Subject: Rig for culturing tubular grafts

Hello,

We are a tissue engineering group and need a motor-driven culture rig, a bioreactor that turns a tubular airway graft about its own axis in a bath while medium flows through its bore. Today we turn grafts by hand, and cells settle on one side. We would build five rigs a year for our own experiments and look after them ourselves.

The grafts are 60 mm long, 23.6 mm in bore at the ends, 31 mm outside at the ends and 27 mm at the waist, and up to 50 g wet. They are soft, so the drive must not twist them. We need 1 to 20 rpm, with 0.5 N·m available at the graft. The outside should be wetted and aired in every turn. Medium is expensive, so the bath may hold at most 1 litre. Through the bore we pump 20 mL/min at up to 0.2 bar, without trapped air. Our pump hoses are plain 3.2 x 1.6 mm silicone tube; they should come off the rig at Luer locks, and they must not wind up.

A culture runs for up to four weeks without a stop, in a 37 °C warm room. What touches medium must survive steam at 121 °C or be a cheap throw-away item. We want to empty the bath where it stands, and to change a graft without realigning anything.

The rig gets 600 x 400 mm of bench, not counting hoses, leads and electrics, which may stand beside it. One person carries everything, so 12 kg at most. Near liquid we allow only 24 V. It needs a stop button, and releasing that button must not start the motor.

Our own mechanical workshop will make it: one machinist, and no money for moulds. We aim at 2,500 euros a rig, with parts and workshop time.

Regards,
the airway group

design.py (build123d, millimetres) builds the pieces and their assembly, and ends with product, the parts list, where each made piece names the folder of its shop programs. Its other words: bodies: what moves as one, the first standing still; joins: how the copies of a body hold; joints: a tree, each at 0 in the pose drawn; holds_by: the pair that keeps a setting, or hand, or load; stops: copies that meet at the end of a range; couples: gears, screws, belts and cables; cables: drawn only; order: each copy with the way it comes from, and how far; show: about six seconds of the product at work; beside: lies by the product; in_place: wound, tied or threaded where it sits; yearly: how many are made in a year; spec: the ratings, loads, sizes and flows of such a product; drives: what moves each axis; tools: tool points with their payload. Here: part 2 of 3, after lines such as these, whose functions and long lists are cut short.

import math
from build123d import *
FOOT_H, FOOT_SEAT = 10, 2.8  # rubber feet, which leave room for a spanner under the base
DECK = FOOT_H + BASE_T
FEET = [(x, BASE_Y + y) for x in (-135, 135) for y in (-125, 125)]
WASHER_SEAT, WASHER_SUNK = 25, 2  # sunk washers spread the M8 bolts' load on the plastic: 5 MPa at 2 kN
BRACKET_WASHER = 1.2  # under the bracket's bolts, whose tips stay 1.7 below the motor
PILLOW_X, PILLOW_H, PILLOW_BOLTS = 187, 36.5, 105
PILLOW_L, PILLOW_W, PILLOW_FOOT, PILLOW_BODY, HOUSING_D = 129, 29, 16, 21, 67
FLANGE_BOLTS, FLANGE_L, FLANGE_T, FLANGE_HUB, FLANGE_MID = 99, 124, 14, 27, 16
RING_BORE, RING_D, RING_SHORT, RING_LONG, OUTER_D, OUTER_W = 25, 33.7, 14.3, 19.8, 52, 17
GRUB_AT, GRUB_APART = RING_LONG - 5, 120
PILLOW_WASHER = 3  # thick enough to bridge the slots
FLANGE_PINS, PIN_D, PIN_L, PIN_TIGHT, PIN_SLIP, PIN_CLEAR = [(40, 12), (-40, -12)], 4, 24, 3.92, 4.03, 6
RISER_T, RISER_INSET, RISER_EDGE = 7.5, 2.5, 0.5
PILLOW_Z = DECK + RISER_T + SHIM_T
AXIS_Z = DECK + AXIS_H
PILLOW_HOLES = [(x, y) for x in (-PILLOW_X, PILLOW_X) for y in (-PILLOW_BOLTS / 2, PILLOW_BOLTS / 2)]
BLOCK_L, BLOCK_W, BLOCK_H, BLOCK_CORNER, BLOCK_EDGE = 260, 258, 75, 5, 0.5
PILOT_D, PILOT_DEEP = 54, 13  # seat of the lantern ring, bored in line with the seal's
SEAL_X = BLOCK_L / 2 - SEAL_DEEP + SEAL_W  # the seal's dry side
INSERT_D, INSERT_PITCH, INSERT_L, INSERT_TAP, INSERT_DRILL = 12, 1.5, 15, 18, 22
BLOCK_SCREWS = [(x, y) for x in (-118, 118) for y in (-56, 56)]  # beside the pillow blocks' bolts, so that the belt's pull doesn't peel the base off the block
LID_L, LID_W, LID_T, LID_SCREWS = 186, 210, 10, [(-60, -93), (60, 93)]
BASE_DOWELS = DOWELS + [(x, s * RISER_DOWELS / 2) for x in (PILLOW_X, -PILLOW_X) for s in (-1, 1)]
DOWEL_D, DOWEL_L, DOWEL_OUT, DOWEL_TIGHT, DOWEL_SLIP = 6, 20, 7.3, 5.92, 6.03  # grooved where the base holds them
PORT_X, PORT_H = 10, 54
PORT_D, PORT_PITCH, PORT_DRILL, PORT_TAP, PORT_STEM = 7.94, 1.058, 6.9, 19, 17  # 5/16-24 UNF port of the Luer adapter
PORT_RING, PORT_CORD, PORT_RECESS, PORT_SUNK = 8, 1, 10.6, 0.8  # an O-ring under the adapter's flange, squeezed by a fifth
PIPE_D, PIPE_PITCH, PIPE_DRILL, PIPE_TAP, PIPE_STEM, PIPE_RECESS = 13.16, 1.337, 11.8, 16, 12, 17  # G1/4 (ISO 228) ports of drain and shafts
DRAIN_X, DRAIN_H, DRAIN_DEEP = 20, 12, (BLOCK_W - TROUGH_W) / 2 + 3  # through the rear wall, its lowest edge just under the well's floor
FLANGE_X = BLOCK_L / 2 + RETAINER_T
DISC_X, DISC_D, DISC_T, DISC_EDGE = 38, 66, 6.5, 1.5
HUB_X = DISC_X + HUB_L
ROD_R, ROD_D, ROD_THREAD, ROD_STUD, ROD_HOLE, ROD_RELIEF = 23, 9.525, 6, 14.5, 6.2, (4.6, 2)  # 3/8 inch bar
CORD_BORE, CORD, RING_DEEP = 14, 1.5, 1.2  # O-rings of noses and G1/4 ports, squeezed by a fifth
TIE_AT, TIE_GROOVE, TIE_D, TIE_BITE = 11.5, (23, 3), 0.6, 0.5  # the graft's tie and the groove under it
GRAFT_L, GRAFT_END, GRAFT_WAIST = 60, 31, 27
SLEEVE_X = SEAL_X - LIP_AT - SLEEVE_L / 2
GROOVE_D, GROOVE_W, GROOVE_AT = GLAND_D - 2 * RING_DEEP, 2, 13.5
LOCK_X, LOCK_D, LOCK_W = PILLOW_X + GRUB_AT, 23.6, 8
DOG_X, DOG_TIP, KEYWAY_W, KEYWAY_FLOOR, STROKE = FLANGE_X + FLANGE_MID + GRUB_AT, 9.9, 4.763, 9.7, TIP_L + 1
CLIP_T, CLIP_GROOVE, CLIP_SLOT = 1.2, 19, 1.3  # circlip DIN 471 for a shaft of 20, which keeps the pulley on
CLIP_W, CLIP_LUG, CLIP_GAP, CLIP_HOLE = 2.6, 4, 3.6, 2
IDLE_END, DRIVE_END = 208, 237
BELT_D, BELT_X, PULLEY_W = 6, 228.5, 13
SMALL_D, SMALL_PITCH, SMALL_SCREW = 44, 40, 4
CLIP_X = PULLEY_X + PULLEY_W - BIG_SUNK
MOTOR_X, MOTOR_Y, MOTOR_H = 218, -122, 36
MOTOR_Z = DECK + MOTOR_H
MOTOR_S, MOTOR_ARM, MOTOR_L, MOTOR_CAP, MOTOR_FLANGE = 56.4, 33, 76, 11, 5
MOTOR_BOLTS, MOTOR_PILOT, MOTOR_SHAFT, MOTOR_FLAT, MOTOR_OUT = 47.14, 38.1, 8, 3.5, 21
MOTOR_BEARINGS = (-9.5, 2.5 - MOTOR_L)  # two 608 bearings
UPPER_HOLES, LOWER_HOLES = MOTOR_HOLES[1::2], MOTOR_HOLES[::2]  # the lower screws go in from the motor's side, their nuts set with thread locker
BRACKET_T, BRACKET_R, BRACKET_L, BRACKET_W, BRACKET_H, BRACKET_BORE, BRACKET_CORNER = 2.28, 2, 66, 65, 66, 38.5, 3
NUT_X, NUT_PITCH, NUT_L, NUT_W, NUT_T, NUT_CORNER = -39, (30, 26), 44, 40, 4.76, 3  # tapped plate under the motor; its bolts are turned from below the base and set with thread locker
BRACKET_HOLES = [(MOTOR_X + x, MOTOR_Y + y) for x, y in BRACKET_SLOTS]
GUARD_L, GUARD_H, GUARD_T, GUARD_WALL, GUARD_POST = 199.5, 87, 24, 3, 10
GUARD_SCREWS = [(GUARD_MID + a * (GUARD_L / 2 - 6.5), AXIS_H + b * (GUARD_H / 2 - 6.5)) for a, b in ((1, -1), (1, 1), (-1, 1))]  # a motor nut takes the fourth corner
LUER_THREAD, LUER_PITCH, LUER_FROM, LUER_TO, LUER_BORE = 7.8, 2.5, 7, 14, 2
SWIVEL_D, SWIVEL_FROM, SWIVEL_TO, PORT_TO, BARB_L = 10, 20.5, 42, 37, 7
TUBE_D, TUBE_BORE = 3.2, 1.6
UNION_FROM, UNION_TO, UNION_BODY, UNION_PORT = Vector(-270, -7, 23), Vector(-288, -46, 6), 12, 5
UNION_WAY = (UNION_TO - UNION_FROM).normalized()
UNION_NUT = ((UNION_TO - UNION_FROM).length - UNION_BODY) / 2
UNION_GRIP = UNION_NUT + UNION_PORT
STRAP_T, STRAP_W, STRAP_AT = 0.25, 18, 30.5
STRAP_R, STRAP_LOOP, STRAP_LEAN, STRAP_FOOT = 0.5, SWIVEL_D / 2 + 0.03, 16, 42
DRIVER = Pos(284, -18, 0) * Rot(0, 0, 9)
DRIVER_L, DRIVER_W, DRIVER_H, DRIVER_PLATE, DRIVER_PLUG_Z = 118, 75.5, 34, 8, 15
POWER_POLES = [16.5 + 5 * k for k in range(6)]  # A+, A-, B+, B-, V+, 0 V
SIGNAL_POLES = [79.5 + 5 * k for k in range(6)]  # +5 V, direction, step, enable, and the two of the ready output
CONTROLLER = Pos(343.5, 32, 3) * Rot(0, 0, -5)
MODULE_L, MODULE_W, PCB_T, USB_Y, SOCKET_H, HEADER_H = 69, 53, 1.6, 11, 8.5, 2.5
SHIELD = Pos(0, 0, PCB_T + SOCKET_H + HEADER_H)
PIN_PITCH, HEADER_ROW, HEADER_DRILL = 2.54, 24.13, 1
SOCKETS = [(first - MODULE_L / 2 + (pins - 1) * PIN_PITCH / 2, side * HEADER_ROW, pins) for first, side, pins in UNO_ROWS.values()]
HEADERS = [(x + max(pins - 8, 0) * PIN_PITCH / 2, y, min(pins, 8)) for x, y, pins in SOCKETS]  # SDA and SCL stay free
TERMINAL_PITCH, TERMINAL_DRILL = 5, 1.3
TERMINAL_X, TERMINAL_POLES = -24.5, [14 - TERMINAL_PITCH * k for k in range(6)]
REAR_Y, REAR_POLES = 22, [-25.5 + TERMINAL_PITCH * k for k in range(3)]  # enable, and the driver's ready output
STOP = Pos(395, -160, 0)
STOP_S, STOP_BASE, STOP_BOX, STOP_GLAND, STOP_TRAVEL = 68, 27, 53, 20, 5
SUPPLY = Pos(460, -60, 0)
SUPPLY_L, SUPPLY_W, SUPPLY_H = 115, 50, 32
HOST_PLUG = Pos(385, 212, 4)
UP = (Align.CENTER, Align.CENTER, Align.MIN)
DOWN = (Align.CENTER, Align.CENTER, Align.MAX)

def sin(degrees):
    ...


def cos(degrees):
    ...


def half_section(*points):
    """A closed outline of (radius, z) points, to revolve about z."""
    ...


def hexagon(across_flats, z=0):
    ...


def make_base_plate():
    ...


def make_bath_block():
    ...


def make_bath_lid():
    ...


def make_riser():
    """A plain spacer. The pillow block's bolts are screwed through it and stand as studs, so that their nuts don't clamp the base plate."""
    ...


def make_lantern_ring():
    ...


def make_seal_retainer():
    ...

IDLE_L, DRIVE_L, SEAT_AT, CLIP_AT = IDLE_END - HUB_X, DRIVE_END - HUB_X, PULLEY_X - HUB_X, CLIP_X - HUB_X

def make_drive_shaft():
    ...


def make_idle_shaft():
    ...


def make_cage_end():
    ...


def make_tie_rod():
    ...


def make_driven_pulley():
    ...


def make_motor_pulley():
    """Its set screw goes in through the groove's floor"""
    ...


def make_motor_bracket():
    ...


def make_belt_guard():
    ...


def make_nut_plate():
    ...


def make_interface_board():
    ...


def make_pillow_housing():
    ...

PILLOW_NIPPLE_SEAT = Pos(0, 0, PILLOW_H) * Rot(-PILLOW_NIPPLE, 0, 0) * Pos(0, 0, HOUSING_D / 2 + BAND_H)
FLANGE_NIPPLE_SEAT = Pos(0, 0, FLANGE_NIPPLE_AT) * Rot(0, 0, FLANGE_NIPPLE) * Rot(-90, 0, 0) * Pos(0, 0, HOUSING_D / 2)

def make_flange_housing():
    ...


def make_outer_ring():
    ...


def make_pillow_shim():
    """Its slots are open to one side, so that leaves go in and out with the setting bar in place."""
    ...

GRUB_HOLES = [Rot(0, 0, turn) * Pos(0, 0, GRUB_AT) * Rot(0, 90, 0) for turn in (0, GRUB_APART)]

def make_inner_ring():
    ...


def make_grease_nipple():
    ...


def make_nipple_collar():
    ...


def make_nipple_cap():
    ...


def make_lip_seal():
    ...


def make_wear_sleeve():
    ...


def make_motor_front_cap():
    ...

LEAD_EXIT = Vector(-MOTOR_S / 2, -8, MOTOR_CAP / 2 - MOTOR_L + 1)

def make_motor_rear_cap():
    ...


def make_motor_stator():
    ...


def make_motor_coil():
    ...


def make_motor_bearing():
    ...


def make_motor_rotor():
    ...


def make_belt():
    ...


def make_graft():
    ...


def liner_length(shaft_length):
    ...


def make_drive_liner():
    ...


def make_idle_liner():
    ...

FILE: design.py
def luer_adapter(thread_d, stem, flange, flats=0):
    with BuildPart() as adapter:
        revolve(half_section((0, -stem), (thread_d / 2 - 0.6, -stem), (thread_d / 2, 0.6 - stem), (thread_d / 2, 0), (flange / 2, 0), (flange / 2, 1), (3.5, 1), (3.5, 4), (5, 4), (5, LUER_TO),
                             (LUER_THREAD / 2, LUER_TO), (LUER_THREAD / 2, LUER_FROM - 1), (2.3, LUER_FROM - 1), (2, LUER_TO + 2), (0, LUER_TO + 2)), Axis.Z)
        with Locations((0, 0, 4)), PolarLocations(5.3, 12):
            Cylinder(0.6, 8, align=UP, mode=Mode.SUBTRACT)
        if flats:
            extrude(hexagon(flats, 1), amount=3)
        Hole(LUER_BORE / 2)
    return adapter.part


def make_luer_adapter():
    return luer_adapter(PORT_D, PORT_STEM, 12)


def make_shaft_adapter():
    return luer_adapter(PIPE_D, PIPE_STEM, 19, flats=11)


def make_drain_coupling():
    """Its valve is shut until a hose is plugged in; the valve's poppet and spring are left out"""
    with BuildPart() as coupling:
        revolve(half_section((0, -PIPE_STEM), (PIPE_D / 2 - 0.6, -PIPE_STEM), (PIPE_D / 2, 0.6 - PIPE_STEM), (PIPE_D / 2, 0), (8, 0), (8, 20), (7, 21), (0, 21)), Axis.Z)
        extrude(hexagon(19), amount=6)
        with Locations((0, 8, 16)):
            Box(10, 5, 7)  # the thumb latch
        with Locations((0, 0, 21)):
            Hole(4, 14)
        with Locations((0, 0, -PIPE_STEM)):
            Cylinder(3.5, PIPE_STEM + 3, align=UP, mode=Mode.SUBTRACT)
    return coupling.part


LUER_SOCKET = [(LUER_BORE / 2, LUER_TO + 2.5), (1.985, LUER_TO + 2.5), (2.27, LUER_FROM), (LUER_THREAD / 2, LUER_FROM), (LUER_THREAD / 2, LUER_TO + 1)]


def barb(z):
    return [(0.95, z), (0.95, z + BARB_L - 2.5), (1.1, z + BARB_L - 2.5), (0.8, z + BARB_L), (0.55, z + BARB_L), (0.55, z - 1), (LUER_BORE / 2, z - 2)]


def make_swivel_rotor():
    with BuildPart() as rotor:
        revolve(half_section(*LUER_SOCKET, (6, LUER_TO + 1), (6, SWIVEL_FROM - 0.3), (2.5, SWIVEL_FROM - 0.3), (2.5, 27), (3.4, 27), (3.4, 29), (2.5, 29), (2.5, 35), (LUER_BORE / 2, 35)), Axis.Z)
        with Locations((0, 0, LUER_TO + 1)), PolarLocations(6.4, 10):
            Cylinder(0.9, 6, align=UP, mode=Mode.SUBTRACT)
    return rotor.part


def make_swivel_body():
    with BuildPart() as body:
        revolve(half_section((LUER_BORE / 2, 35.05), (2.53, 35.05), (2.53, 29.05), (3.45, 29.05), (3.45, 26.95), (2.53, 26.95), (2.53, SWIVEL_FROM), (SWIVEL_D / 2, SWIVEL_FROM),
                             (SWIVEL_D / 2, SWIVEL_TO - 2), (6, SWIVEL_TO - 2), (6, SWIVEL_TO), *barb(SWIVEL_TO)), Axis.Z)
    return body.part


# The length of leg that puts the tape's ends on the bench
STRAP_LEG = (AXIS_Z + (STRAP_LOOP + STRAP_T / 2) * sin(STRAP_LEAN) - (STRAP_R + STRAP_T / 2) * (1 - sin(STRAP_LEAN)) - STRAP_T / 2) / cos(STRAP_LEAN)


def make_swivel_strap():
    with BuildPart() as strap:
        with BuildSketch(Plane.YZ):
            with BuildLine():
                saddle = JernArc((0, AXIS_Z + STRAP_LOOP + STRAP_T / 2), (1, 0), STRAP_LOOP + STRAP_T / 2, STRAP_LEAN - 90)
                leg = PolarLine(saddle @ 1, STRAP_LEG, STRAP_LEAN - 90)
                knee = JernArc(leg @ 1, leg % 1, STRAP_R + STRAP_T / 2, 90 - STRAP_LEAN)
                PolarLine(knee @ 1, STRAP_FOOT, 0)
            trace(line_width=STRAP_T)
        extrude(amount=STRAP_W / 2, both=True)
        mirror(about=Plane.XZ)
    return strap.part


def make_port_connector():
    with BuildPart() as connector:
        revolve(half_section(*LUER_SOCKET, (3, LUER_TO + 1), (3, 17), (5.8, 19.5), (5.8, 31), (4.5, 32), (2.6, 32), (2.6, PORT_TO - 2.5), (5, PORT_TO - 2.5), (5, PORT_TO), *barb(PORT_TO)), Axis.Z)
        with Locations((0, 0, 24)), PolarLocations(6.2, 10):
            Cylinder(0.9, 9, align=UP, mode=Mode.SUBTRACT)
    return connector.part


def make_union_body():
    with BuildPart() as body:
        Cylinder(6.6, UNION_BODY)
        chamfer(body.edges().filter_by(GeomType.CIRCLE), 0.8)
        extrude(hexagon(12), amount=UNION_BODY, both=True, mode=Mode.INTERSECT)
        Hole(TUBE_BORE / 2)
        with Locations((0, 0, -UNION_BODY / 2), (0, 0, UNION_BODY / 2)):
            Cylinder(3, 2 * UNION_PORT, mode=Mode.SUBTRACT)
    return body.part


def make_union_nut():
    with BuildPart() as nut:
        Cone(5.6, 4.6, UNION_NUT, align=UP)
        fillet(nut.edges().group_by(Axis.Z)[-1], 1)
        Cylinder(3, UNION_PORT, align=DOWN)
        Hole(TUBE_D / 2 - 0.1)
        with Locations((0, 0, 3)), PolarLocations(5.6, 8):
            Cylinder(1.1, UNION_NUT, align=UP, mode=Mode.SUBTRACT)
    return nut.part


def hose(corners, first=0, last=0):
    """A soft tube round its corners in the widest arcs that fit; it stays straight for a length at each end."""
    corners = [Vector(c) for c in corners]
    legs = [b - a for a, b in zip(corners, corners[1:])]
    room = [legs[0].length - first - 0.5, *[leg.length / 2 - 0.5 for leg in legs[1:-1]], legs[-1].length - last - 0.5]
    with BuildLine() as middle:
        here = corners[0]
        for k, corner in enumerate(corners[1:-1]):
            cut, way = min(room[k], room[k + 1]), legs[k].normalized()
            Line(here, corner - way * cut)
            here = corner + legs[k + 1].normalized() * cut
            TangentArc(corner - way * cut, here, tangent=way)
        Line(here, corners[-1])
    with BuildPart() as tube:
        for run in middle.edges():
            with BuildSketch(Plane(origin=run @ 0, z_dir=run % 0)):
                Circle(TUBE_D / 2)
                Circle(TUBE_BORE / 2, mode=Mode.SUBTRACT)
            if run.geom_type == GeomType.LINE:
                extrude(amount=run.length)
            else:
                revolve(axis=Axis(run.arc_center, (run % 0).cross(run % 0.2)), revolution_arc=math.degrees(run.length / run.radius))
    return tube.part


LYING = TUBE_D / 2  # the middle of a tube on the bench


def make_link_tube():
    start = -IDLE_END - SWIVEL_TO
    return hose([(start, 0, AXIS_Z), (start - 14, 0, AXIS_Z), (-271, 13, 57), (-266, 9, 42), UNION_FROM - UNION_WAY * 9, UNION_FROM + UNION_WAY * UNION_GRIP], BARB_L, UNION_GRIP)


def make_feed_tube():
    return hose([UNION_TO - UNION_WAY * UNION_GRIP, UNION_TO + UNION_WAY * 11, (-312, -74, LYING), (-340, -86, LYING)], UNION_GRIP)


def make_return_tube():
    start = DRIVE_END + SWIVEL_TO
    return hose([(start, 0, AXIS_Z), (start + 19, 0, AXIS_Z), (295, -36, 52), (266, -104, 9), (244, -139, LYING), (210, -198, LYING), (189, -226, LYING)], BARB_L)


def make_port_tube():
    start = -BLOCK_W / 2 - PORT_TO
    return hose([(PORT_X, start, DECK + PORT_H), (PORT_X, start - 30, DECK + PORT_H), (8.5, -210, LYING), (7, -226, LYING)], BARB_L)


# ---------------------------------------------------------------- electrics


def make_driver_heat_sink():
    with BuildPart() as sink:
        with BuildSketch(Plane.YZ):
            with Locations((-DRIVER_W / 2, DRIVER_PLATE - 1.5)):
                Rectangle(DRIVER_W, 3)
            with Locations((-DRIVER_W / 2, DRIVER_PLATE / 2)), GridLocations((DRIVER_W - 1.6) / 15, 0, 16, 1):
                Rectangle(1.6, DRIVER_PLATE)
        extrude(amount=DRIVER_L)
    return sink.part


def make_driver_cover():
    with BuildPart() as cover:
        with Locations((DRIVER_L / 2, -DRIVER_W / 2, DRIVER_PLATE)):
            Box(DRIVER_L - 13, DRIVER_W, DRIVER_H - DRIVER_PLATE, align=UP)
            fillet(cover.edges().group_by(Axis.Z)[-1], 1.2)
            Box(DRIVER_L - 15, DRIVER_W - 2, DRIVER_H - DRIVER_PLATE - 1, align=UP, mode=Mode.SUBTRACT)
        with Locations((DRIVER_L / 2, -DRIVER_W / 2, DRIVER_H)), GridLocations(DRIVER_L - 23, DRIVER_W - 10, 2, 2):
            Cylinder(2.6, 1, mode=Mode.SUBTRACT)
        with Locations((DRIVER_L / 2 + 4, -DRIVER_W, DRIVER_PLUG_Z)), GridLocations(2.54, 0, 8, 1):
            Box(1.5, 3, 4, mode=Mode.SUBTRACT)  # switches for current and microsteps
    return cover.part


def driver_plug(poles):
    with BuildPart() as plug:
        with Locations(((poles[0] + poles[-1]) / 2, -DRIVER_W - 6, DRIVER_PLUG_Z + 2)):
            Box(5 * len(poles), 12, 13)
        with Locations(*[(x, -DRIVER_W - 12, DRIVER_PLUG_Z) for x in poles]):
            Box(3, 10, 3.4, mode=Mode.SUBTRACT)
        with Locations(*[(x, -DRIVER_W - 7, DRIVER_PLUG_Z + 8.5) for x in poles]):
            Hole(1.7, 2)
    return plug.part


def make_controller_module():
    with BuildPart() as module:
        with BuildSketch():
            RectangleRounded(MODULE_L, MODULE_W, 2)
        extrude(amount=PCB_T)
        with GridLocations(MODULE_L - 10, MODULE_W - 10, 2, 2):
            Cylinder(3.5, CONTROLLER.position.Z, align=DOWN)  # bumper feet
        with Locations((4, 10, PCB_T), (-20, -17, PCB_T)):
            Box(7, 7, 1.4, align=UP)  # the microcontroller and its USB bridge
        for x, y, pins in SOCKETS:
            with Locations((x, y, PCB_T)):
                Box(pins * PIN_PITCH, 2.5, SOCKET_H, align=UP)
                with Locations((0, 0, SOCKET_H)), GridLocations(PIN_PITCH, 0, pins, 1):
                    Box(0.6, 0.6, 7, align=DOWN, mode=Mode.SUBTRACT)
    return module.part


USB_MOUTH = Pos(-MODULE_L / 2, USB_Y, PCB_T + 2)


def make_usb_socket():
    with BuildPart() as socket:
        Box(9, 7.7, 4, align=(Align.MIN, Align.CENTER, Align.CENTER))
        Box(14, 6.8, 3, mode=Mode.SUBTRACT)  # USB mini-B
    return socket.part


def make_lamp():
    with BuildPart() as lamp:
        Box(3.2, 2.8, 1.8, align=UP)
    return lamp.part


def usb_plug(grip, shell):
    """A moulded plug that points to +x, its grip's front at the origin."""
    with BuildPart() as plug:
        Box(*grip, align=(Align.MAX, Align.CENTER, Align.CENTER))
        fillet(plug.edges().filter_by(Axis.X), 2)
        Box(*shell, align=(Align.MIN, Align.CENTER, Align.CENTER))
        with Locations(Pos(-grip[0], 0, 0) * Rot(0, -90, 0)):
            Cone(3.2, 2.6, 10, align=UP)
            with Locations(*[(0, 0, z) for z in (2, 4.5, 7)]):
                Cylinder(3.4, 1.2)
    return plug.part


def make_relay():
    with BuildPart() as relay:
        Box(14, 9, 5.6, align=UP)
    return relay.part


def make_board_button():
    with BuildPart() as button:
        Box(6, 6, 3.5, align=UP)
        Cylinder(1.7, 5, align=UP)
    return button.part


def make_speed_trimmer():
    with BuildPart() as trimmer:
        Box(7, 7, 4, align=UP)
        Cylinder(2.5, 5, align=UP)
        with Locations((0, 0, 5)):
            Box(6, 0.6, 0.6, align=DOWN, mode=Mode.SUBTRACT)
    return trimmer.part


def pin_header(pins):
    with BuildPart() as header:
        Box(pins * PIN_PITCH, 2.5, HEADER_H, align=DOWN)
        with Locations((0, 0, 3)), GridLocations(PIN_PITCH, 0, pins, 1):
            Box(0.64, 0.64, 11.5, align=DOWN)
    return header.part


TERMINAL_MOUTH = 4


def terminal_block(poles):
    with BuildPart() as block:
        Box(7.6, TERMINAL_PITCH * poles, 10, align=UP)
        chamfer(block.edges().filter_by(Axis.Y).group_by(Axis.Z)[-1], 1.2)
        with GridLocations(0, TERMINAL_PITCH, 1, poles):
            Cylinder(0.5, 3.5, align=DOWN)
            with Locations((-3.8, 0, TERMINAL_MOUTH)):
                Box(9, 3, 3.2, mode=Mode.SUBTRACT)
            with Locations((0, 0, 10)):
                Cylinder(1.7, 1.5, align=DOWN, mode=Mode.SUBTRACT)
                Box(3, 0.6, 2.2, align=DOWN, mode=Mode.SUBTRACT)
    return block.part


def make_stop_base():
    with BuildPart() as base:
        with BuildSketch():
            RectangleRounded(STOP_S, STOP_S, 5)
        extrude(amount=STOP_BASE)
        with Locations((0, 0, 2.5)):
            Box(STOP_S - 5, STOP_S - 5, STOP_BASE, align=UP, mode=Mode.SUBTRACT)
            Box(20, 30, 22, align=UP)  # the normally closed contact block
        for s in (-1, 1):
            with Locations(Pos(s * STOP_S / 2, 0, STOP_BASE / 2) * Rot(0, s * 90, 0)):  # cable glands
                Cylinder(11, 6, align=UP)
                Cylinder(8.5, STOP_GLAND, align=UP)
                with Locations((0, 0, STOP_GLAND)):
                    Cylinder(2.1, STOP_GLAND + 3, align=DOWN, mode=Mode.SUBTRACT)
    return base.part


def make_stop_lid():
    with BuildPart() as lid:
        with BuildSketch(Plane.XY.offset(STOP_BASE)):
            RectangleRounded(STOP_S, STOP_S, 5)
        extrude(amount=STOP_BOX - STOP_BASE)
        fillet(lid.edges().group_by(Axis.Z)[-1], 2)
        with Locations((0, 0, STOP_BASE)):
            Box(STOP_S - 5, STOP_S - 5, STOP_BOX - STOP_BASE - 2.5, align=UP, mode=Mode.SUBTRACT)
        with Locations((0, 0, STOP_BOX)):
            Cylinder(14.5, 22)
            Hole(9.1)
            with GridLocations(STOP_S - 13, STOP_S - 13, 2, 2):
                Cylinder(3, 3, mode=Mode.SUBTRACT)
    return lid.part


def make_stop_head():
    with BuildPart() as head:
        with Locations((0, 0, STOP_BOX + 11 + STOP_TRAVEL)):
            Cylinder(20, 17, align=UP)
            fillet(head.edges().group_by(Axis.Z)[-1], 9)
            Cylinder(9, 22 + STOP_TRAVEL, align=DOWN)
        with Locations((0, 0, STOP_BOX - 11)):
            Cylinder(11, 3, align=DOWN)
    return head.part


def make_power_supply():
    with BuildPart() as supply:
        Box(SUPPLY_W, SUPPLY_L, SUPPLY_H, align=UP)
        fillet(supply.edges(), 4)
        with Locations(Pos(0, -SUPPLY_L / 2, SUPPLY_H / 2) * Rot(90, 0, 0)):
            Cone(4.5, 3, 12, align=UP)
        with BuildSketch(Plane.XZ.offset(-SUPPLY_L / 2)):  # mains inlet IEC 60320 C8
            with Locations((0, SUPPLY_H / 2)):
                SlotOverall(18, 9)
                with GridLocations(8.6, 0, 2, 1):
                    Circle(1.2, mode=Mode.SUBTRACT)
        extrude(amount=15, mode=Mode.SUBTRACT)
    return supply.part


def cable_tie(bore, tail):
    with BuildPart() as tie:
        Cylinder(bore / 2 + 1, 2.5)
        with Locations((bore / 2 + 1.8, 0, 0)):
            Box(3.6, 4.7, 4.6)
            Box(1.8 + tail, 1, 2.5, align=(Align.MIN, Align.CENTER, Align.CENTER))
        Hole(bore / 2)
    return tie.part


def make_cable_tie():
    return cable_tie(4, 5)


# ---------------------------------------------------------------- standard parts


def cap_screw(d, length, head, key):
    with BuildPart() as screw:
        revolve(half_section((0, -length), (d / 2 - 0.6, -length), (d / 2, 0.6 - length), (d / 2, 0), (head / 2, 0), (head / 2, 0.9 * d), (head / 2 - 0.1 * d, d), (0, d)), Axis.Z)
        extrude(hexagon(key, d), amount=-0.55 * d, mode=Mode.SUBTRACT)
    return screw.part


def hex_bolt(d, length, flats, height):
    with BuildPart() as bolt:
        add(nut(d, flats, height))
        revolve(half_section((0, -length), (d / 2 - 0.6, -length), (d / 2, 0.6 - length), (d / 2, height), (0, height)), Axis.Z)
    return bolt.part


def pan_screw(d, length, head, rim, height):
    with BuildPart() as screw:
        with BuildSketch(Plane.XZ):
            with BuildLine():
                Polyline((0.5 * d, height), (0, height), (0, -length), (0.38 * d, -length), (d / 2, 0.12 * d - length), (d / 2, 0), (head / 2, 0), (head / 2, rim))
                RadiusArc((0.5 * d, height), (head / 2, rim), 0.45 * head)
            make_face()
        revolve(axis=Axis.Z)
        with Locations((0, 0, height)), PolarLocations(0, 2, angular_range=180):
            Box(d, d / 4, 0.6 * height, align=DOWN, mode=Mode.SUBTRACT)
    return screw.part


def flange_bolt(d, length, flats, height, flange):
    with BuildPart() as bolt:
        revolve(half_section((0, -length), (d / 2 - 0.6, -length), (d / 2, 0.8 - length), (d / 2, 0), (flange / 2, 0), (flange / 2, 1), (flats / 2, 1.8), (0, 1.8)), Axis.Z)
        extrude(hexagon(flats), amount=height)
    return bolt.part


def set_screw(d, length):
    with BuildPart() as screw:
        Cylinder(d / 2, length, align=DOWN)
        chamfer(screw.edges().group_by(Axis.Z)[0], min(0.12 * d, 0.6))
        extrude(hexagon(d / 2), amount=-0.39 * length, mode=Mode.SUBTRACT)
    return screw.part


def dog_screw(d, length, dog_d, dog_l):
    with BuildPart() as screw:
        revolve(half_section((0, -length), (dog_d / 2, -length), (dog_d / 2, dog_l - length), (d / 2 - 0.5, dog_l - length), (d / 2, dog_l + 0.5 - length), (d / 2, 0), (0, 0)), Axis.Z)
        extrude(hexagon(d / 2), amount=-0.39 * length, mode=Mode.SUBTRACT)
    return screw.part


def nut(d, flats, height, collar=0):
    corner = flats / 2 / cos(30)
    with BuildPart() as part:
        extrude(hexagon(flats), amount=height)
        revolve(half_section((0, 0), (flats / 2, 0), (corner + 0.1, 0.1 * d), (corner + 0.1, height - 0.1 * d), (flats / 2, height), (0, height)), Axis.Z, mode=Mode.INTERSECT)
        if collar:
            with Locations((0, 0, height)):
                Cone(0.47 * flats, 0.4 * flats, collar, align=UP)
        Hole(d / 2)
    return part.part


def washer(bore, outside, thick):
    with BuildPart() as ring:
        Cylinder(outside / 2, thick, align=UP)
        Hole(bore / 2)
    return ring.part


def grooved_pin(d, length, grooved):
    """The lips beside its three grooves, which stand 0.2 over its diameter and bite into the plastic, are left out"""
    with BuildPart() as pin:
        Cylinder(d / 2, length, align=UP)
        chamfer(pin.edges().filter_by(GeomType.CIRCLE), 0.1 * d)
        with PolarLocations(d / 2, 3, 30):
            Box(d / 8, d / 8, grooved, rotation=(0, 0, 45), align=UP, mode=Mode.SUBTRACT)
    return pin.part


def make_pulley_circlip():
    inner, across = CLIP_GROOVE / 2, (CLIP_GAP + CLIP_LUG) / 2
    with BuildPart() as ring:
        with BuildSketch() as flat:
            with Locations((0, 0.2 * CLIP_W)):
                Circle(inner + 0.8 * CLIP_W)  # off centre: the ring thins toward its lugs
            with Locations((-across, -0.6 * inner), (across, -0.6 * inner)):
                Rectangle(CLIP_LUG, inner + CLIP_LUG, align=(Align.CENTER, Align.MAX))
            Circle(inner + CLIP_LUG, mode=Mode.INTERSECT)
            Circle(inner, mode=Mode.SUBTRACT)
            Rectangle(CLIP_GAP, inner + 2 * CLIP_LUG, align=(Align.CENTER, Align.MAX), mode=Mode.SUBTRACT)
            fillet(flat.vertices(), 0.15 * CLIP_W)
            down = math.sqrt((inner + CLIP_LUG - CLIP_HOLE) ** 2 - across**2)
            with Locations((-across, -down), (across, -down)):
                Circle(CLIP_HOLE / 2, mode=Mode.SUBTRACT)  # for the pliers
        extrude(amount=CLIP_T)
    return ring.part


def cord_ring(middle, cord):
    with BuildPart() as ring:
        Torus(middle / 2, cord / 2)
    return ring.part


def make_insert():
    with BuildPart() as insert:
        Cylinder(INSERT_D / 2, INSERT_L, align=DOWN)
        chamfer(insert.edges().group_by(Axis.Z)[0], 0.8)
        Hole(4)
    return insert.part


def make_rubber_foot():
    with BuildPart() as foot:
        Cone(8.5, 10, FOOT_H, align=DOWN)
        fillet(foot.edges().group_by(Axis.Z)[0], 1.1)
        Hole(2.15)
        with Locations((0, 0, -FOOT_SEAT)):
            Cylinder(4.5, FOOT_H, align=DOWN, mode=Mode.SUBTRACT)
            Cylinder(5.3, 1, align=UP, mode=Mode.SUBTRACT)
    return foot.part


def make_foot_washer():
    with BuildPart() as ring:
        with Locations((0, 0, -FOOT_SEAT)):
            Cylinder(5.3, 1, align=UP)
        Hole(2.15)
    return ring.part


# ---------------------------------------------------------------- places

SIDES = (1, -1)  # copy 1 is on the right, copy 2 on the left
FLIP = Rot(180, 0, 0)
RADIAL = Rot(0, 90, 0)


def on_axis(side, x):
    """On the graft's axis: z points outward, x to the back, where the set screws lie."""
    return Location(Plane((side * x, 0, AXIS_Z), (0, 1, 0), (side, 0, 0)))


def on_wall(side, x):
    """On the graft's axis: z points outward and y up."""
    return Location(Plane((side * x, 0, AXIS_Z), (0, side, 0), (side, 0, 0)))


def on_riser(side):
    return Pos(side * PILLOW_X, 0, PILLOW_Z) * Rot(0, 0, 90 - 90 * side)


def on_lock(side, turn):
    """z points from the graft's axis to one of a pillow block's two grub screws."""
    return on_axis(side, LOCK_X) * Rot(0, 0, side * turn) * RADIAL


MOTOR = Location(Plane((MOTOR_X, MOTOR_Y, MOTOR_Z), (0, 1, 0), (1, 0, 0)))
MOTOR_PULLEY = MOTOR * Pos(0, 0, BELT_X - MOTOR_X)
GUARD = Location(Plane((MOTOR_X + BRACKET_T, MOTOR_Y, DECK), (0, 1, 0), (1, 0, 0)))
BELT = Location(Plane((BELT_X, 0, AXIS_Z), (0, MOTOR_Y, MOTOR_Z - AXIS_Z), (1, 0, 0)))
SHAFT_ENDS = [on_axis(1, DRIVE_END), on_axis(-1, IDLE_END)]
PORT = Pos(PORT_X, -BLOCK_W / 2, DECK + PORT_H) * Rot(90, 0, 0)
DRAIN = Location(Plane((DRAIN_X, BLOCK_W / 2, DECK + DRAIN_H), (-1, 0, 0), (0, 1, 0)))
UNION = Location(Plane((UNION_FROM + UNION_TO) / 2, z_dir=UNION_WAY))
BOARD = CONTROLLER * SHIELD
FLANGE_SCREWS = [(side, Pos(s * FLANGE_BOLTS / 2, 0)) for side in SIDES for s in (-1, 1)]


def spot(place, x, y, z):
    return (place * Pos(x, y, z)).position


# The motor's leads hang in a tied loop in front of the base, and run on to the driver
LEAD_D = 1.6
LEAD_START = spot(MOTOR, *LEAD_EXIT)
LOOM = [LEAD_START + (0, 6, 0), LEAD_START + (0, -2, 0), Vector(152, -161, 45), Vector(166, -174, 36), Vector(186, -179, 28), Vector(208, -172, 19), Vector(227, -157, 12),
        Vector(243, -146, 9), Vector(262, -147, 5), Vector(286, -153, 3), Vector(313, -147, 4)]
TIE_POINTS = (2, 4, 6)


def loom_plane(k):
    way = LOOM[min(k + 1, len(LOOM) - 1)] - LOOM[max(k - 1, 0)] if k > 1 else Vector(0, -1, 0)
    return Plane(LOOM[k], Vector(0, 0, 1).cross(way), way)


if __name__ == "__main__":
    insert, outer_ring, inner_ring, nipple = make_insert(), make_outer_ring(), make_inner_ring(), make_grease_nipple()
    pillow, flange, retainer, riser, seal, cap = make_pillow_housing(), make_flange_housing(), make_seal_retainer(), make_riser(), make_lip_seal(), make_nipple_cap()
    cage_end, lantern, rod, strap, adapter = make_cage_end(), make_lantern_ring(), make_tie_rod(), make_swivel_strap(), make_shaft_adapter()
    swivel_rotor, swivel_body, foot, coil, tie = make_swivel_rotor(), make_swivel_body(), make_rubber_foot(), make_motor_coil(), make_cable_tie()
    assembly = Compound(children=[
        Pos(0, 0, FOOT_H) * make_base_plate(),  # Base plate-1
        *[Pos(x, y, FOOT_H) * foot for x, y in FEET],  # Foot
        *[Pos(x, y, FOOT_H) * make_foot_washer() for x, y in FEET],  # Foot washer
        *[Pos(x, y, FOOT_H - FOOT_SEAT) * FLIP * pan_screw(4, 12, 8, 1.4, 3.1) for x, y in FEET],  # Foot screw
        *[Pos(x, y, DECK + DOWEL_OUT - DOWEL_L) * grooved_pin(DOWEL_D, DOWEL_L, DOWEL_L / 2) for x, y in BASE_DOWELS],  # Dowel
        Pos(0, 0, DECK) * make_bath_block(),  # Bath block-1
        *[Pos(x, y, DECK) * FLIP * insert for x, y in BLOCK_SCREWS],  # Insert
        *[on_wall(side, BLOCK_L / 2) * at * insert for side, at in FLANGE_SCREWS],  # Insert
        *[Pos(x, y, DECK + BLOCK_H) * insert for x, y in LID_SCREWS],  # Insert
        *[Pos(x, y, FOOT_H) * washer(8.4, 24, WASHER_SUNK) for x, y in BLOCK_SCREWS + PILLOW_HOLES],  # Base washer
        *[Pos(x, y, FOOT_H) * FLIP * hex_bolt(8, 25, 13, 5.3) for x, y in BLOCK_SCREWS],  # Block screw
        DRAIN * make_drain_coupling(),  # Drain coupling-1
        *[on_wall(side, SEAL_X) * FLIP * seal for side in SIDES],  # Lip seal
        *[on_wall(side, BLOCK_L / 2 - PILOT_DEEP) * Rot(0, 0, 30) * lantern for side in SIDES],  # Lantern ring
        *[on_wall(side, BLOCK_L / 2) * retainer for side in SIDES],  # Seal retainer
        *[on_wall(side, FLANGE_X) * flange for side in SIDES],  # Flange housing
        *[on_wall(side, FLANGE_X + FLANGE_MID) * outer_ring for side in SIDES],  # Flange outer ring
        *[on_axis(side, FLANGE_X + FLANGE_MID) * inner_ring for side in SIDES],  # Flange inner ring
        *[on_wall(side, FLANGE_X) * FLANGE_NIPPLE_SEAT * nipple for side in SIDES],  # Flange nipple
        *[on_wall(side, FLANGE_X) * FLANGE_NIPPLE_SEAT * cap for side in SIDES],  # Nipple cap
        *[on_wall(side, FLANGE_X + FLANGE_T) * at * washer(8.4, 16, 1.6) for side, at in FLANGE_SCREWS],  # Flange washer
        *[on_wall(side, FLANGE_X + FLANGE_T + 1.6) * at * cap_screw(8, 30, 13, 6) for side, at in FLANGE_SCREWS],  # Flange screw
        *[on_wall(side, BLOCK_L / 2 - PIN_L / 2) * Pos(x, y) * grooved_pin(PIN_D, PIN_L, PIN_L / 2) for side in SIDES for x, y in FLANGE_PINS],  # Flange pin
        *[Pos(side * PILLOW_X, 0, DECK) * Rot(0, 0, 90) * riser for side in SIDES],  # Riser
        *[Pos(side * PILLOW_X, 0, DECK + RISER_T) * Rot(0, 0, -90 * side) * make_pillow_shim() for side in SIDES],  # Pillow shim
        *[on_riser(side) * pillow for side in SIDES],  # Pillow housing
        *[on_wall(side, PILLOW_X) * outer_ring for side in SIDES],  # Pillow outer ring
        *[on_axis(side, PILLOW_X) * Rot(0, 0, min(side, 0) * GRUB_APART) * inner_ring for side in SIDES],  # Pillow inner ring
        *[on_riser(side) * PILLOW_NIPPLE_SEAT * nipple for side in SIDES],  # Pillow nipple
        on_riser(-1) * PILLOW_NIPPLE_SEAT * make_nipple_collar(),  # Nipple collar-1
        *[Pos(x, y, FOOT_H) * FLIP * hex_bolt(8, 50, 13, 5.3) for x, y in PILLOW_HOLES],  # Pillow bolt
        *[Pos(x, y, PILLOW_Z + PILLOW_FOOT) * washer(8.4, 21, PILLOW_WASHER) for x, y in PILLOW_HOLES],  # Pillow washer
        *[Pos(x, y, PILLOW_Z + PILLOW_FOOT + PILLOW_WASHER) * nut(8, 13, 6.8) for x, y in PILLOW_HOLES],  # Pillow nut
        on_axis(1, HUB_X) * make_drive_shaft(),  # Drive shaft-1
        on_axis(-1, HUB_X) * make_idle_shaft(),  # Idle shaft-1
        on_axis(1, HUB_X) * make_drive_liner(),  # Drive liner-1
        on_axis(-1, HUB_X) * make_idle_liner(),  # Idle liner-1
        *[on_axis(side, SLEEVE_X) * make_wear_sleeve() for side in SIDES],  # Wear sleeve
        *[on_lock(side, turn) * Pos(0, 0, LOCK_D / 2 + 5) * set_screw(6, 5) for side in SIDES for turn in (0, GRUB_APART)],  # Grub screw
        *[on_axis(side, DOG_X) * RADIAL * Pos(0, 0, DOG_TIP + 8) * dog_screw(6, 8, 4, 3) for side in SIDES],  # Dog screw
        *[on_axis(side, HUB_X - GROOVE_AT) * cord_ring(GROOVE_D + CORD, CORD) for side in SIDES],  # Nose O-ring
        *[on_wall(side, DISC_X) * cage_end for side in SIDES],  # Cage end
        *[on_axis(1, 0) * Pos(s * ROD_R, 0) * rod for s in (-1, 1)],  # Tie rod
        *[on_axis(side, DISC_X + DISC_T) * Pos(s * ROD_R, 0) * Rot(0, 0, 30) * nut(6, 10, 5.2, 1.8) for side in SIDES for s in (-1, 1)],  # Rod nut
        on_axis(1, 0) * make_graft(),  # Graft-1
        *[on_axis(side, DISC_X - TIE_AT) * cord_ring(GRAFT_END - 2 * TIE_BITE + TIE_D, TIE_D) for side in SIDES],  # Graft tie
        on_axis(1, BELT_X) * make_driven_pulley(),  # Driven pulley-1
        on_axis(1, CLIP_X) * make_pulley_circlip(),  # Pulley circlip-1
        Pos(MOTOR_X, MOTOR_Y, DECK) * make_motor_bracket(),  # Motor bracket-1
        Pos(MOTOR_X + NUT_X, MOTOR_Y, DECK + BRACKET_T) * make_nut_plate(),  # Nut plate-1
        *[Pos(x, y, FOOT_H) * FLIP * washer(5.3, 20, BRACKET_WASHER) for x, y in BRACKET_HOLES],  # Bracket washer
        *[Pos(x, y, FOOT_H - BRACKET_WASHER) * FLIP * flange_bolt(5, 20, 8, 5.4, 11.8) for x, y in BRACKET_HOLES],  # Bracket bolt
        MOTOR * make_motor_front_cap(),  # Motor front cap-1
        MOTOR * make_motor_stator(),  # Motor stator-1
        MOTOR * make_motor_rear_cap(),  # Motor rear cap-1
        *[MOTOR * Rot(0, 0, 45 * k) * coil for k in range(8)],  # Motor coil
        *[MOTOR * Pos(0, 0, z) * make_motor_bearing() for z in MOTOR_BEARINGS],  # Motor bearing
        MOTOR * make_motor_rotor(),  # Motor rotor-1
        *[MOTOR * Pos(a, b, BRACKET_T) * pan_screw(4, 35, 8, 1.4, 3.1) for a, b in UPPER_HOLES],  # Upper motor screw
        *[MOTOR * Pos(a, b, -MOTOR_FLANGE) * FLIP * nut(4, 7, 3.2, 1.8) for a, b in UPPER_HOLES],  # Upper motor nut
        *[MOTOR * Pos(a, b, -MOTOR_FLANGE) * FLIP * washer(4.3, 9, 0.8) for a, b in LOWER_HOLES],  # Motor washer
        *[MOTOR * Pos(a, b, -MOTOR_FLANGE - 0.8) * FLIP * cap_screw(4, 12, 7, 3) for a, b in LOWER_HOLES],  # Lower motor screw
        *[MOTOR * Pos(a, b, BRACKET_T) * nut(4, 7, 3.2) for a, b in LOWER_HOLES],  # Lower motor nut
        MOTOR_PULLEY * make_motor_pulley(),  # Motor pulley-1
        MOTOR_PULLEY * RADIAL * Pos(0, 0, MOTOR_FLAT + 10) * set_screw(SMALL_SCREW, 10),  # Motor pulley screw-1
        BELT * make_belt(),  # Belt-1
        GUARD * make_belt_guard(),  # Belt guard-1
        *[GUARD * Pos(x, y, GUARD_T) * cap_screw(4, 30, 7, 3) for x, y in GUARD_SCREWS],  # Guard screw
        Pos(0, 0, DECK + BLOCK_H) * make_bath_lid(),  # Bath lid-1
        *[Pos(x, y, DECK + BLOCK_H + LID_T) * cap_screw(8, 20, 13, 6) for x, y in LID_SCREWS],  # Lid screw
        PORT * make_luer_adapter(),  # Luer adapter-1
        PORT * Pos(0, 0, -PORT_SUNK / 2) * cord_ring(PORT_RING + PORT_CORD, PORT_CORD),  # Port O-ring-1
        *[at * adapter for at in SHAFT_ENDS],  # Shaft adapter
        *[at * Pos(0, 0, -RING_DEEP / 2) * cord_ring(CORD_BORE + CORD, CORD) for at in (*SHAFT_ENDS, DRAIN)],  # Face O-ring
        *[at * swivel_rotor for at in SHAFT_ENDS],  # Swivel rotor
        *[at * swivel_body for at in SHAFT_ENDS],  # Swivel body
        *[Pos(spot(at, 0, 0, STRAP_AT).X, 0, 0) * strap for at in SHAFT_ENDS],  # Swivel strap
        PORT * make_port_connector(),  # Port connector-1
        UNION * make_union_body(),  # Union body-1
        *[UNION * turn * Pos(0, 0, UNION_BODY / 2) * make_union_nut() for turn in (FLIP, Location())],  # Union nut
        make_link_tube(),  # Link tube-1
        make_feed_tube(),  # Feed tube-1
        make_return_tube(),  # Return tube-1
        make_port_tube(),  # Port tube-1
        *[Location(loom_plane(k)) * tie for k in TIE_POINTS],  # Cable tie
        DRIVER * make_driver_heat_sink(),  # Driver heat sink-1
        DRIVER * make_driver_cover(),  # Driver cover-1
        DRIVER * driver_plug(POWER_POLES),  # Driver power terminal-1
        DRIVER * driver_plug(SIGNAL_POLES),  # Driver signal terminal-1
        CONTROLLER * make_controller_module(),  # Controller module-1
        CONTROLLER * USB_MOUTH * make_usb_socket(),  # USB socket-1
        *[CONTROLLER * Pos(-31, y, PCB_T) * make_lamp() for y in (-23.5, -19.5)],  # Lamp
        BOARD * make_interface_board(),  # Interface board-1
        *[BOARD * Pos(x, y) * pin_header(pins) for x, y, pins in HEADERS[:3]],  # Pin header
        BOARD * Pos(*HEADERS[3][:2]) * pin_header(HEADERS[3][2]),  # Analogue header-1
        BOARD * Pos(TERMINAL_X, (TERMINAL_POLES[0] + TERMINAL_POLES[-1]) / 2, PCB_T) * terminal_block(len(TERMINAL_POLES)),  # Terminal block-1
        BOARD * Pos(REAR_POLES[1], REAR_Y, PCB_T) * Rot(0, 0, -90) * terminal_block(len(REAR_POLES)),  # Rear terminal block-1
        BOARD * Pos(-6, 2, PCB_T) * make_relay(),  # Relay-1
        *[BOARD * Pos(x, 9, PCB_T) * make_board_button() for x in (10, 22)],  # Board button
        BOARD * Pos(16, -5, PCB_T) * make_speed_trimmer(),  # Speed trimmer-1
        CONTROLLER * USB_MOUTH * usb_plug((18, 11, 7), (6.5, 6.84, 3.04)),  # USB plug-1
        HOST_PLUG * usb_plug((19, 16, 8), (12, 12, 4.5)),  # Host plug-1
        STOP * make_stop_base(),  # Stop base-1
        STOP * make_stop_lid(),  # Stop lid-1
        STOP * make_stop_head(),  # Stop head-1
        SUPPLY * make_power_supply(),  # Power supply-1
    ])

def copies(piece, *numbers):
    return [f"{piece}-{k}" for k in numbers]


def thread(male, d, pitch, start, stop):
    return {"male": male, "d": d, "pitch": pitch, "from": list(start), "to": list(stop)}


def bought(name, material, finish, grams, **more):
    return {"bought": name, "material": material, "finish": finish, "grams": grams, **more}


def nipple_port(seat):
    return [thread(False, 6, 1, seat.position, spot(seat, 0, 0, -6))]


def cable(d, finish, points, first=None, last=None):
    """A lead on the bench, through its points in a smooth line."""
    points = [Vector(p) for p in points]
    ways = [(points[min(k + 1, len(points) - 1)] - p).normalized() if k == 0 else (p - points[k - 1]).normalized() if k == len(points) - 1
            else (points[k + 1] - p).normalized() + (p - points[k - 1]).normalized() for k, p in enumerate(points)]
    if first:
        ways[0] = ways[1] = ways[0]
    if last:
        ways[-2] = ways[-1]
    return {"d": d, "finish": finish, "through": [["frame", list(p), list(w.normalized())] for p, w in zip(points, ways)]}


def into_driver(x, lead_in):
    return [spot(DRIVER, x, -DRIVER_W - 12 - lead_in, DRIVER_PLUG_Z), spot(DRIVER, x, -DRIVER_W - 7.2, DRIVER_PLUG_Z)]


def motor_lead(k, finish):
    across, up = ((-0.85, -0.85), (-0.85, 0.85), (0.85, 0.85), (0.85, -0.85))[k]
    return cable(LEAD_D, finish, [loom_plane(n).from_local_coords((across, up)) for n in range(len(LOOM))] + into_driver(POWER_POLES[k], 14), True, True)


def centre_tap(s, finish):
    """One of the two unused taps, twisted into a ring beside the motor."""
    start = LEAD_START + (0.85 * s, 0, -2.6)
    twist = [(12.5 + 0.8 * s * cos(90 * k), -90 - 15 * k, 0.8 * s * sin(90 * k)) for k in range(22)]
    ring = [(134 + r * cos(a), -143.5 + r * sin(a), DECK + 3 + z) for r, a, z in twist]
    return cable(1.4, finish, [start + (0, 6, 0), start + (0, -1, 0), (146 + 0.8 * s, -158 - 0.8 * s, 38), (141, -157 - 0.8 * s, 29), *ring], True)


def signal_lead(k, finish):
    """From one of the front poles of the terminal block, over the driver, to its inputs."""
    y, z, gap = TERMINAL_POLES[-1 - k], PCB_T + TERMINAL_MOUTH, 2.5 * k
    front, low = ((-18, 6), (-21, 8), (-35, -10))[k]
    near = [spot(BOARD, *p) for p in ((TERMINAL_X + 0.5, y, z), (TERMINAL_X - 6, y, z), (TERMINAL_X - 17 - gap, y - 5 - gap, z - 1), (TERMINAL_X - 9, front, low), (8, front, z + 4 + 4 * k))]
    x = SIGNAL_POLES[2 - k]
    over = [spot(DRIVER, x, *p) for p in ((-4, DRIVER_H + 4), (-DRIVER_W + 2, DRIVER_H + 3), (-DRIVER_W - 26, DRIVER_PLUG_Z + 10))]
    return cable(1.4, finish, near + over + into_driver(x, 4), True, True)


def rear_lead(k, finish):
    """From the rear terminal block, round the board and over the driver: enable, and the two leads of the driver's ready output."""
    x, z, gap = REAR_POLES[k], PCB_T + TERMINAL_MOUTH, 2 * (2 - k)
    near = [spot(BOARD, *p) for p in ((x, REAR_Y - 0.5, z), (x, REAR_Y + 6, z), (x + 9, REAR_Y + 13 + gap, z), (28, REAR_Y + 13 + gap, z), (44 + gap, 14, z + 6 + 2 * k))]
    pole = SIGNAL_POLES[3 + k]
    over = [spot(DRIVER, *p) for p in ((98 + 2.5 * k, -4, DRIVER_H + 4 + 2 * k), (pole, -DRIVER_W + 2, DRIVER_H + 3), (pole, -DRIVER_W - 26, DRIVER_PLUG_Z + 10))]
    return cable(1.4, finish, near + over + into_driver(pole, 4), True, True)


def supply_lead(s, finish):
    """One core from the supply to the stop station, and one from there to the driver."""
    y, z = 0.95 * s, STOP_BASE / 2
    out = STOP_S / 2 + STOP_GLAND + 3
    source = [spot(SUPPLY, y, -SUPPLY_L / 2 - n, SUPPLY_H / 2) for n in (12, 20)] + [spot(STOP, out + 14 + y, 4 - y, z)]
    return [cable(1.8, finish, source + [spot(STOP, out, -y, z), spot(STOP, 10, -y, z)], True, True),
            cable(1.8, finish, [spot(STOP, -10, -y, z), spot(STOP, -out, -y, z), spot(STOP, -out - 7 - y, 12, z + 1)] + into_driver(POWER_POLES[4 if s > 0 else 5], 14), True, True)]


PILLOW_UNIT = "composite pillow block 205, shaft 25, 36.5 high, bolts 105 apart"
FLANGE_UNIT = "thermoplastic oval flanged bearing unit 205, stainless insert, shaft 25, bolts 99 apart"
STEPPER = "NEMA 23 stepper motor 56 x 76, six leads, D shaft 8, 1.4 N m, 2 A"
SWIVEL = "Luer lock rotary union with its own seal, female to 1.6 mm barb"  # its drag of about 0.005 N m is a quarter of what a Luer lock holds
TUBE_UNION = "union for 3.2 mm tube, with two ferrule nuts"
STEP_DRIVER = "microstepping driver 20 to 50 V, 4.2 A, opto inputs, opto output that conducts while it is powered and without fault, 118 x 75.5 x 34"
MODULE = "microcontroller board 5 V in the Arduino Uno R3 format, with USB mini-B and resettable fuse, 69 x 53"
STOP_STATION = "emergency stop station 68 x 68, 40 mm head, 2 NC, 24 V 3 A, with glands"
FOOT = "rubber foot 20 x 10, screw hole M4, 9 kg"
HOSE = "silicone tube 3.2 x 1.6"
LINER = "thick-walled platinum-cured silicone tube 12 x 4"
GRUB_THREAD = [thread(False, 6, 1, spot(hole, 0, 0, RING_BORE / 2), spot(hole, 0, 0, RING_D / 2)) for hole in GRUB_HOLES]
LUER_LUGS = [thread(True, LUER_THREAD, LUER_PITCH, (0, 0, LUER_FROM), (0, 0, LUER_TO))]
LUER_COLLAR = thread(False, LUER_THREAD, LUER_PITCH, (0, 0, LUER_FROM - 1), (0, 0, LUER_TO))
PIPE_THREAD = thread(True, PIPE_D, PIPE_PITCH, (0, 0, -PIPE_STEM), (0, 0, 0))
PIN_HEADERS = [*copies("Pin header", 1, 2, 3), "Analogue header-1"]
STAINLESS = {"material": "stainless steel 316", "finish": "stainless steel"}
X, Y, Z = (1, 0, 0), (0, 1, 0), (0, 0, 1)


def put(names, way, travel):
    return {"put": names, "from": list(way), "travel": travel}


def outward(side):
    return (side, 0, 0)


def pillow_bolts(side):
    return (3, 4) if side > 0 else (1, 2)


def bearing_steps(k, side):
    """One side's flange unit, tightened and pinned where the setting bar holds it, before the pillow block stands in the drill's way; then that block, still loose on its bolts."""
    pair, bolts = (2 * k - 1, 2 * k), pillow_bolts(side)
    return [put([f"Seal retainer-{k}"], outward(side), 20),
            put([f"{p}-{k}" for p in ("Flange housing", "Flange outer ring", "Flange inner ring", "Flange nipple", "Nipple cap")], outward(side), 30),
            put(copies("Flange washer", *pair), outward(side), 20),
            put(copies("Flange screw", *pair), outward(side), 35),
            put(copies("Flange pin", *pair), outward(side), 30),
            put([f"Riser-{k}"], Z, 30),
            put(copies("Base washer", *[len(BLOCK_SCREWS) + n for n in bolts]), (0, 0, -1), 10),
            put(copies("Pillow bolt", *bolts), (0, 0, -1), 55),
            put([f"Pillow shim-{k}"], outward(side), 30),
            put([f"{p}-{k}" for p in ("Pillow housing", "Pillow outer ring", "Pillow inner ring", "Pillow nipple")] + ["Nipple collar-1"] * (side < 0), Z, 90)]


def setting_steps(side):
    """The setting bar is slid through all four bearings and both lantern rings. The flange units are pinned by now; each pillow block is set
    along the middle of its riser, shimmed to the gap under it and tightened. The bar must still slide and turn by hand, and is drawn out."""
    return [put(copies("Pillow washer", *pillow_bolts(side)), Z, 20), put(copies("Pillow nut", *pillow_bolts(side)), Z, 20)]


def shaft_steps(k, side, name):
    """The shaft is turned a little as it goes home, until its hexagon finds the cage's socket."""
    shaft = f"{name} shaft"
    return [{"group": shaft, "steps": [{"put": [f"{shaft}-1"]}, put([f"{name} liner-1"], outward(side), 190), put([f"Wear sleeve-{k}"], outward(-side), 70), put([f"Nose O-ring-{k}"], outward(-side), 10),
                                       put([f"Face O-ring-{k}"], outward(side), 10), put([f"Shaft adapter-{k}"], outward(side), 25)]},
            put([f"@{shaft}"], outward(side), 170),
            put([f"Dog screw-{k}"], Y, 12),  # set with thread locker, clear of the keyway's floor
            put([f"Grub screw-{2 * k - 1}"], Y, 12), put([f"Grub screw-{2 * k}"], (0, cos(GRUB_APART), sin(GRUB_APART)), 12)]


def swivel_steps(k, side):
    return [put([f"Swivel rotor-{k}", f"Swivel body-{k}"], outward(side), 15), put([f"Swivel strap-{k}"], Z, 80)]


product = {
    "name": "Rotating culture rig for a tubular graft",
    "yearly": 5,
    "pieces": {
        "Base plate": {"folder": "base_plate", "material": "PP", "finish": "#b9b2b2 plastic"},
        "Bath block": {"folder": "bath_block", "material": "PP", "finish": "#cfcf94 plastic"},
        "Riser": {"folder": "riser", "material": "aluminium 6061-T6", "finish": "aluminium"},
        "Lantern ring": {"folder": "lantern_ring", "material": "acetal (POM)", "finish": "#e4e0d6 plastic"},
        "Seal retainer": {"folder": "seal_retainer", "material": "stainless steel 316", "finish": "stainless steel"},
        "Drive shaft": {"folder": "drive_shaft", "material": "PPSU", "finish": "#7d5622 plastic"},
        "Idle shaft": {"folder": "idle_shaft", "material": "PPSU", "finish": "#7d5622 plastic"},
        "Cage end": {"folder": "cage_end", "material": "acetal (POM)", "finish": "#e4e0d6 plastic"},
        "Tie rod": {"folder": "tie_rod", "material": "stainless steel 316", "finish": "stainless steel"},
        "Driven pulley": {"folder": "driven_pulley", "material": "acetal (POM)", "finish": "#d4ccd0 plastic"},
        "Motor pulley": {"folder": "motor_pulley", "material": "acetal (POM)", "finish": "#d4ccd0 plastic"},
        "Motor bracket": {"folder": "motor_bracket", "material": "steel DC01", "finish": "black paint"},
        "Nut plate": {"folder": "nut_plate", "material": "mild steel S235", "finish": "zinc steel"},
        "Interface board": {"folder": "interface_board", "material": "FR4", "finish": "#8c1c20 plastic"},
        "Bath lid": {"folder": "bath_lid", "material": "PP", "finish": "#cfcf94 plastic"},
        "Belt guard": {"folder": "belt_guard", "material": "PP", "finish": "#b9b2b2 plastic"},
        "Pillow housing": bought(PILLOW_UNIT, "PA6-GF30", "#aeb3b8 plastic", 125, threads=nipple_port(PILLOW_NIPPLE_SEAT)),
        "Pillow outer ring": bought(PILLOW_UNIT, "zinc-coated bearing steel with rubber seals", "blackened steel", 105),
        "Pillow inner ring": bought(PILLOW_UNIT, "zinc-coated bearing steel", "steel", 86, threads=GRUB_THREAD),
        "Pillow nipple": bought(PILLOW_UNIT, "stainless steel 304", "stainless steel", 3, threads=[thread(True, 6, 1, (0, 0, 0), (0, 0, -5.5))]),
        "Nipple collar": bought(PILLOW_UNIT, "HDPE", "red plastic", 0.1),
        "Flange housing": bought(FLANGE_UNIT, "PBT-GF30", "#f0f0e6 plastic", 115, threads=nipple_port(FLANGE_NIPPLE_SEAT)),
        "Flange outer ring": bought(FLANGE_UNIT, "stainless steel 420 with rubber seals", "bright steel", 105),
        "Flange inner ring": bought(FLANGE_UNIT, "stainless steel 420", "bright steel", 86, threads=GRUB_THREAD),
        "Flange nipple": bought(FLANGE_UNIT, "stainless steel 304", "stainless steel", 3, threads=[thread(True, 6, 1, (0, 0, 0), (0, 0, -5.5))]),
        "Nipple cap": bought(FLANGE_UNIT, "HDPE", "#e4e4ee plastic", 0.4),
        "Lip seal": bought("rotary shaft seal 24 x 40 x 7, type A, FKM, stainless spring", "rubber FKM", "black rubber", 12),
        "Wear sleeve": bought("hard stainless shaft wear sleeve for a 24 shaft, wall 0.28, 11 long, plunge ground", "stainless steel 304", "ground steel", 1.8),
        "Motor front cap": bought(STEPPER, "die-cast aluminium", "aluminium", 55),
        "Motor stator": bought(STEPPER, "laminated steel", "black paint", 500),
        "Motor rear cap": bought(STEPPER, "die-cast aluminium", "aluminium", 45),
        "Motor coil": bought(STEPPER, "copper", "copper", 16),
        "Motor bearing": bought(STEPPER, "bearing steel 100Cr6", "bright steel", 9),
        "Motor rotor": bought(STEPPER, "steel and magnet", "ground steel", 300),
        "Belt": bought("round drive belt 6 mm, solid, 85 Shore A, welded to 390 long, clear", "TPU", "clear", 13),
        "Graft": bought("tubular graft scaffold 30 x 60", "silicone", "#d8384c clear", 15),
        "Graft tie": bought("silk suture, 0.6 mm", "silk thread", "#e8dcc8 fabric", 0.05),
        "Luer adapter": bought("male Luer lock bulkhead adapter, 5/16-24 UNF, stem 17 long", "copolyester", "#9a7cb8 plastic", 1, threads=[thread(True, PORT_D, PORT_PITCH, (0, 0, -PORT_STEM), (0, 0, 0)), LUER_COLLAR]),
        "Shaft adapter": bought("male Luer lock adapter, G1/4", "copolyester", "#9a7cb8 plastic", 3, threads=[PIPE_THREAD, LUER_COLLAR]),
        "Drain coupling": bought("quick coupling body with shut-off valve, G1/4, polypropylene", "PP", "white plastic", 6, threads=[PIPE_THREAD]),
        "Swivel strap": bought("black PVC adhesive tape, 18 wide, 240 long", "PVC", "black plastic", 1.4, flexible=True),
        "Swivel rotor": bought(SWIVEL, "copolyester", "clear", 1, threads=LUER_LUGS),
        "Swivel body": bought(SWIVEL, "copolyester", "clear", 1.5),
        "Port connector": bought("female Luer lock connector to 1.6 mm barb", "copolyester", "clear", 2, threads=LUER_LUGS),
        "Union body": bought(TUBE_UNION, "acetal (POM)", "white plastic", 2, threads=[thread(False, 6, 1, (0, 0, s * UNION_BODY / 2), (0, 0, s * (UNION_BODY / 2 - UNION_PORT))) for s in (-1, 1)]),
        "Union nut": bought(TUBE_UNION, "acetal (POM)", "#1f4fb0 plastic", 1.5, threads=[thread(True, 6, 1, (0, 0, 0), (0, 0, -UNION_PORT))]),
        "Link tube": bought(HOSE + ", 80 long", "silicone", "#d0452e rubber", 0.6, tube=TUBE_D),
        "Feed tube": bought(HOSE + ", 85 long", "silicone", "#d8745a rubber", 0.6, tube=TUBE_D),
        "Return tube": bought(HOSE + ", 280 long", "silicone", "#dcc4bc rubber", 2, tube=TUBE_D),
        "Port tube": bought(HOSE + ", 110 long", "silicone", "#e0d4c8 rubber", 0.8, tube=TUBE_D),
        "Drive liner": bought(f"{LINER}, {liner_length(DRIVE_L):g} long", "silicone", "#e0d4c8 rubber", 20),
        "Idle liner": bought(f"{LINER}, {liner_length(IDLE_L):g} long", "silicone", "#e0d4c8 rubber", 17),
        "Driver heat sink": bought(STEP_DRIVER, "aluminium", "black paint", 125),
        "Driver cover": bought(STEP_DRIVER, "steel", "#1c1c20 paint", 135),
        "Driver power terminal": bought(STEP_DRIVER, "PA6", "#3c8a4a plastic", 10),
        "Driver signal terminal": bought(STEP_DRIVER, "PA6", "#3c8a4a plastic", 7),
        "Controller module": bought(MODULE, "FR4", "#241c1c plastic", 20),
        "USB socket": bought(MODULE, "brass", "nickel", 1),
        "Lamp": bought(MODULE, "epoxy", "#ff2a1a plastic", 0.05),
        "Pin header": bought("pin header 1 x 8, 2.54 mm", "brass", "black plastic", 0.6),
        "Analogue header": bought("pin header 1 x 6, 2.54 mm", "brass", "black plastic", 0.45),
        "Terminal block": bought("low blue screw terminal for boards, 6 x 5.0 mm, 10 A", "PA6", "#1f4fb0 plastic", 7),
        "Rear terminal block": bought("low blue screw terminal for boards, 3 x 5.0 mm, 10 A", "PA6", "#1f4fb0 plastic", 3.5),
        "Relay": bought("signal relay 5 V, 2 changeover contacts, surface mounted, 14 x 9 x 5.6", "PA6", "white plastic", 2),
        "Board button": bought("push button 6 x 6, 5 high, surface mounted", "PA6", "black plastic", 0.3),  # reset and run
        "Speed trimmer": bought("trimmer 10 kilohm, surface mounted, 7 x 7", "PA6", "#1f4fb0 plastic", 0.5),
        "USB plug": bought("mini-B end of a red USB lead, 1 A", "PVC", "#a82028 plastic", 4),
        "Host plug": bought("type A end of a red USB lead, 1 A", "PVC", "#a82028 plastic", 7),
        "Stop base": bought(STOP_STATION, "ABS", "grey plastic", 80),
        "Stop lid": bought(STOP_STATION, "ABS", "yellow plastic", 54),
        "Stop head": bought(STOP_STATION, "PA6", "red plastic", 14),
        "Power supply": bought("desk power supply 100-240 V to 24 V, 2.5 A, 60 W, class II, fused", "PC-ABS V0", "black plastic", 250),  # without its mains cord
        "Cable tie": bought("cable tie 2.5 x 100, nylon, 80 N", "PA6", "black plastic", 0.3, flexible=True),
        "Foot": bought(FOOT, "rubber", "black rubber", 2.8),
        "Foot washer": bought(FOOT, "zinc steel", "zinc steel", 0.6),
        "Insert": bought("threaded insert M8, outside M12 x 1.5, 15 long, stainless", "stainless steel 303", "stainless steel", 6,
                         threads=[thread(True, INSERT_D, INSERT_PITCH, (0, 0, 0), (0, 0, -INSERT_L)), thread(False, 8, 1.25, (0, 0, 0), (0, 0, -INSERT_L))]),
        "Pillow washer": bought("thick flat washer 8.4 x 21 x 3, stainless", "stainless steel 316", "stainless steel", 7),
        "Dowel": bought("half-length grooved pin 6 x 20, ISO 8745, stainless", "stainless steel 316", "stainless steel", 4.4),
        "Flange pin": bought("half-length grooved pin 4 x 24, ISO 8745, stainless", "stainless steel 316", "stainless steel", 2.4),
        "Pillow shim": bought("pack of double-slot shims for a 205 pillow block, slots 9 at 105, leaves of 0.05 to 0.5, stainless", "stainless steel 304", "stainless steel", 10),
        "Pulley circlip": bought("shaft circlip DIN 471 20 x 1.2, groove 19 x 1.3, stainless", "stainless spring steel 301", "stainless steel", 1.3, flexible=True),  # spread with pliers to pass the shaft's end
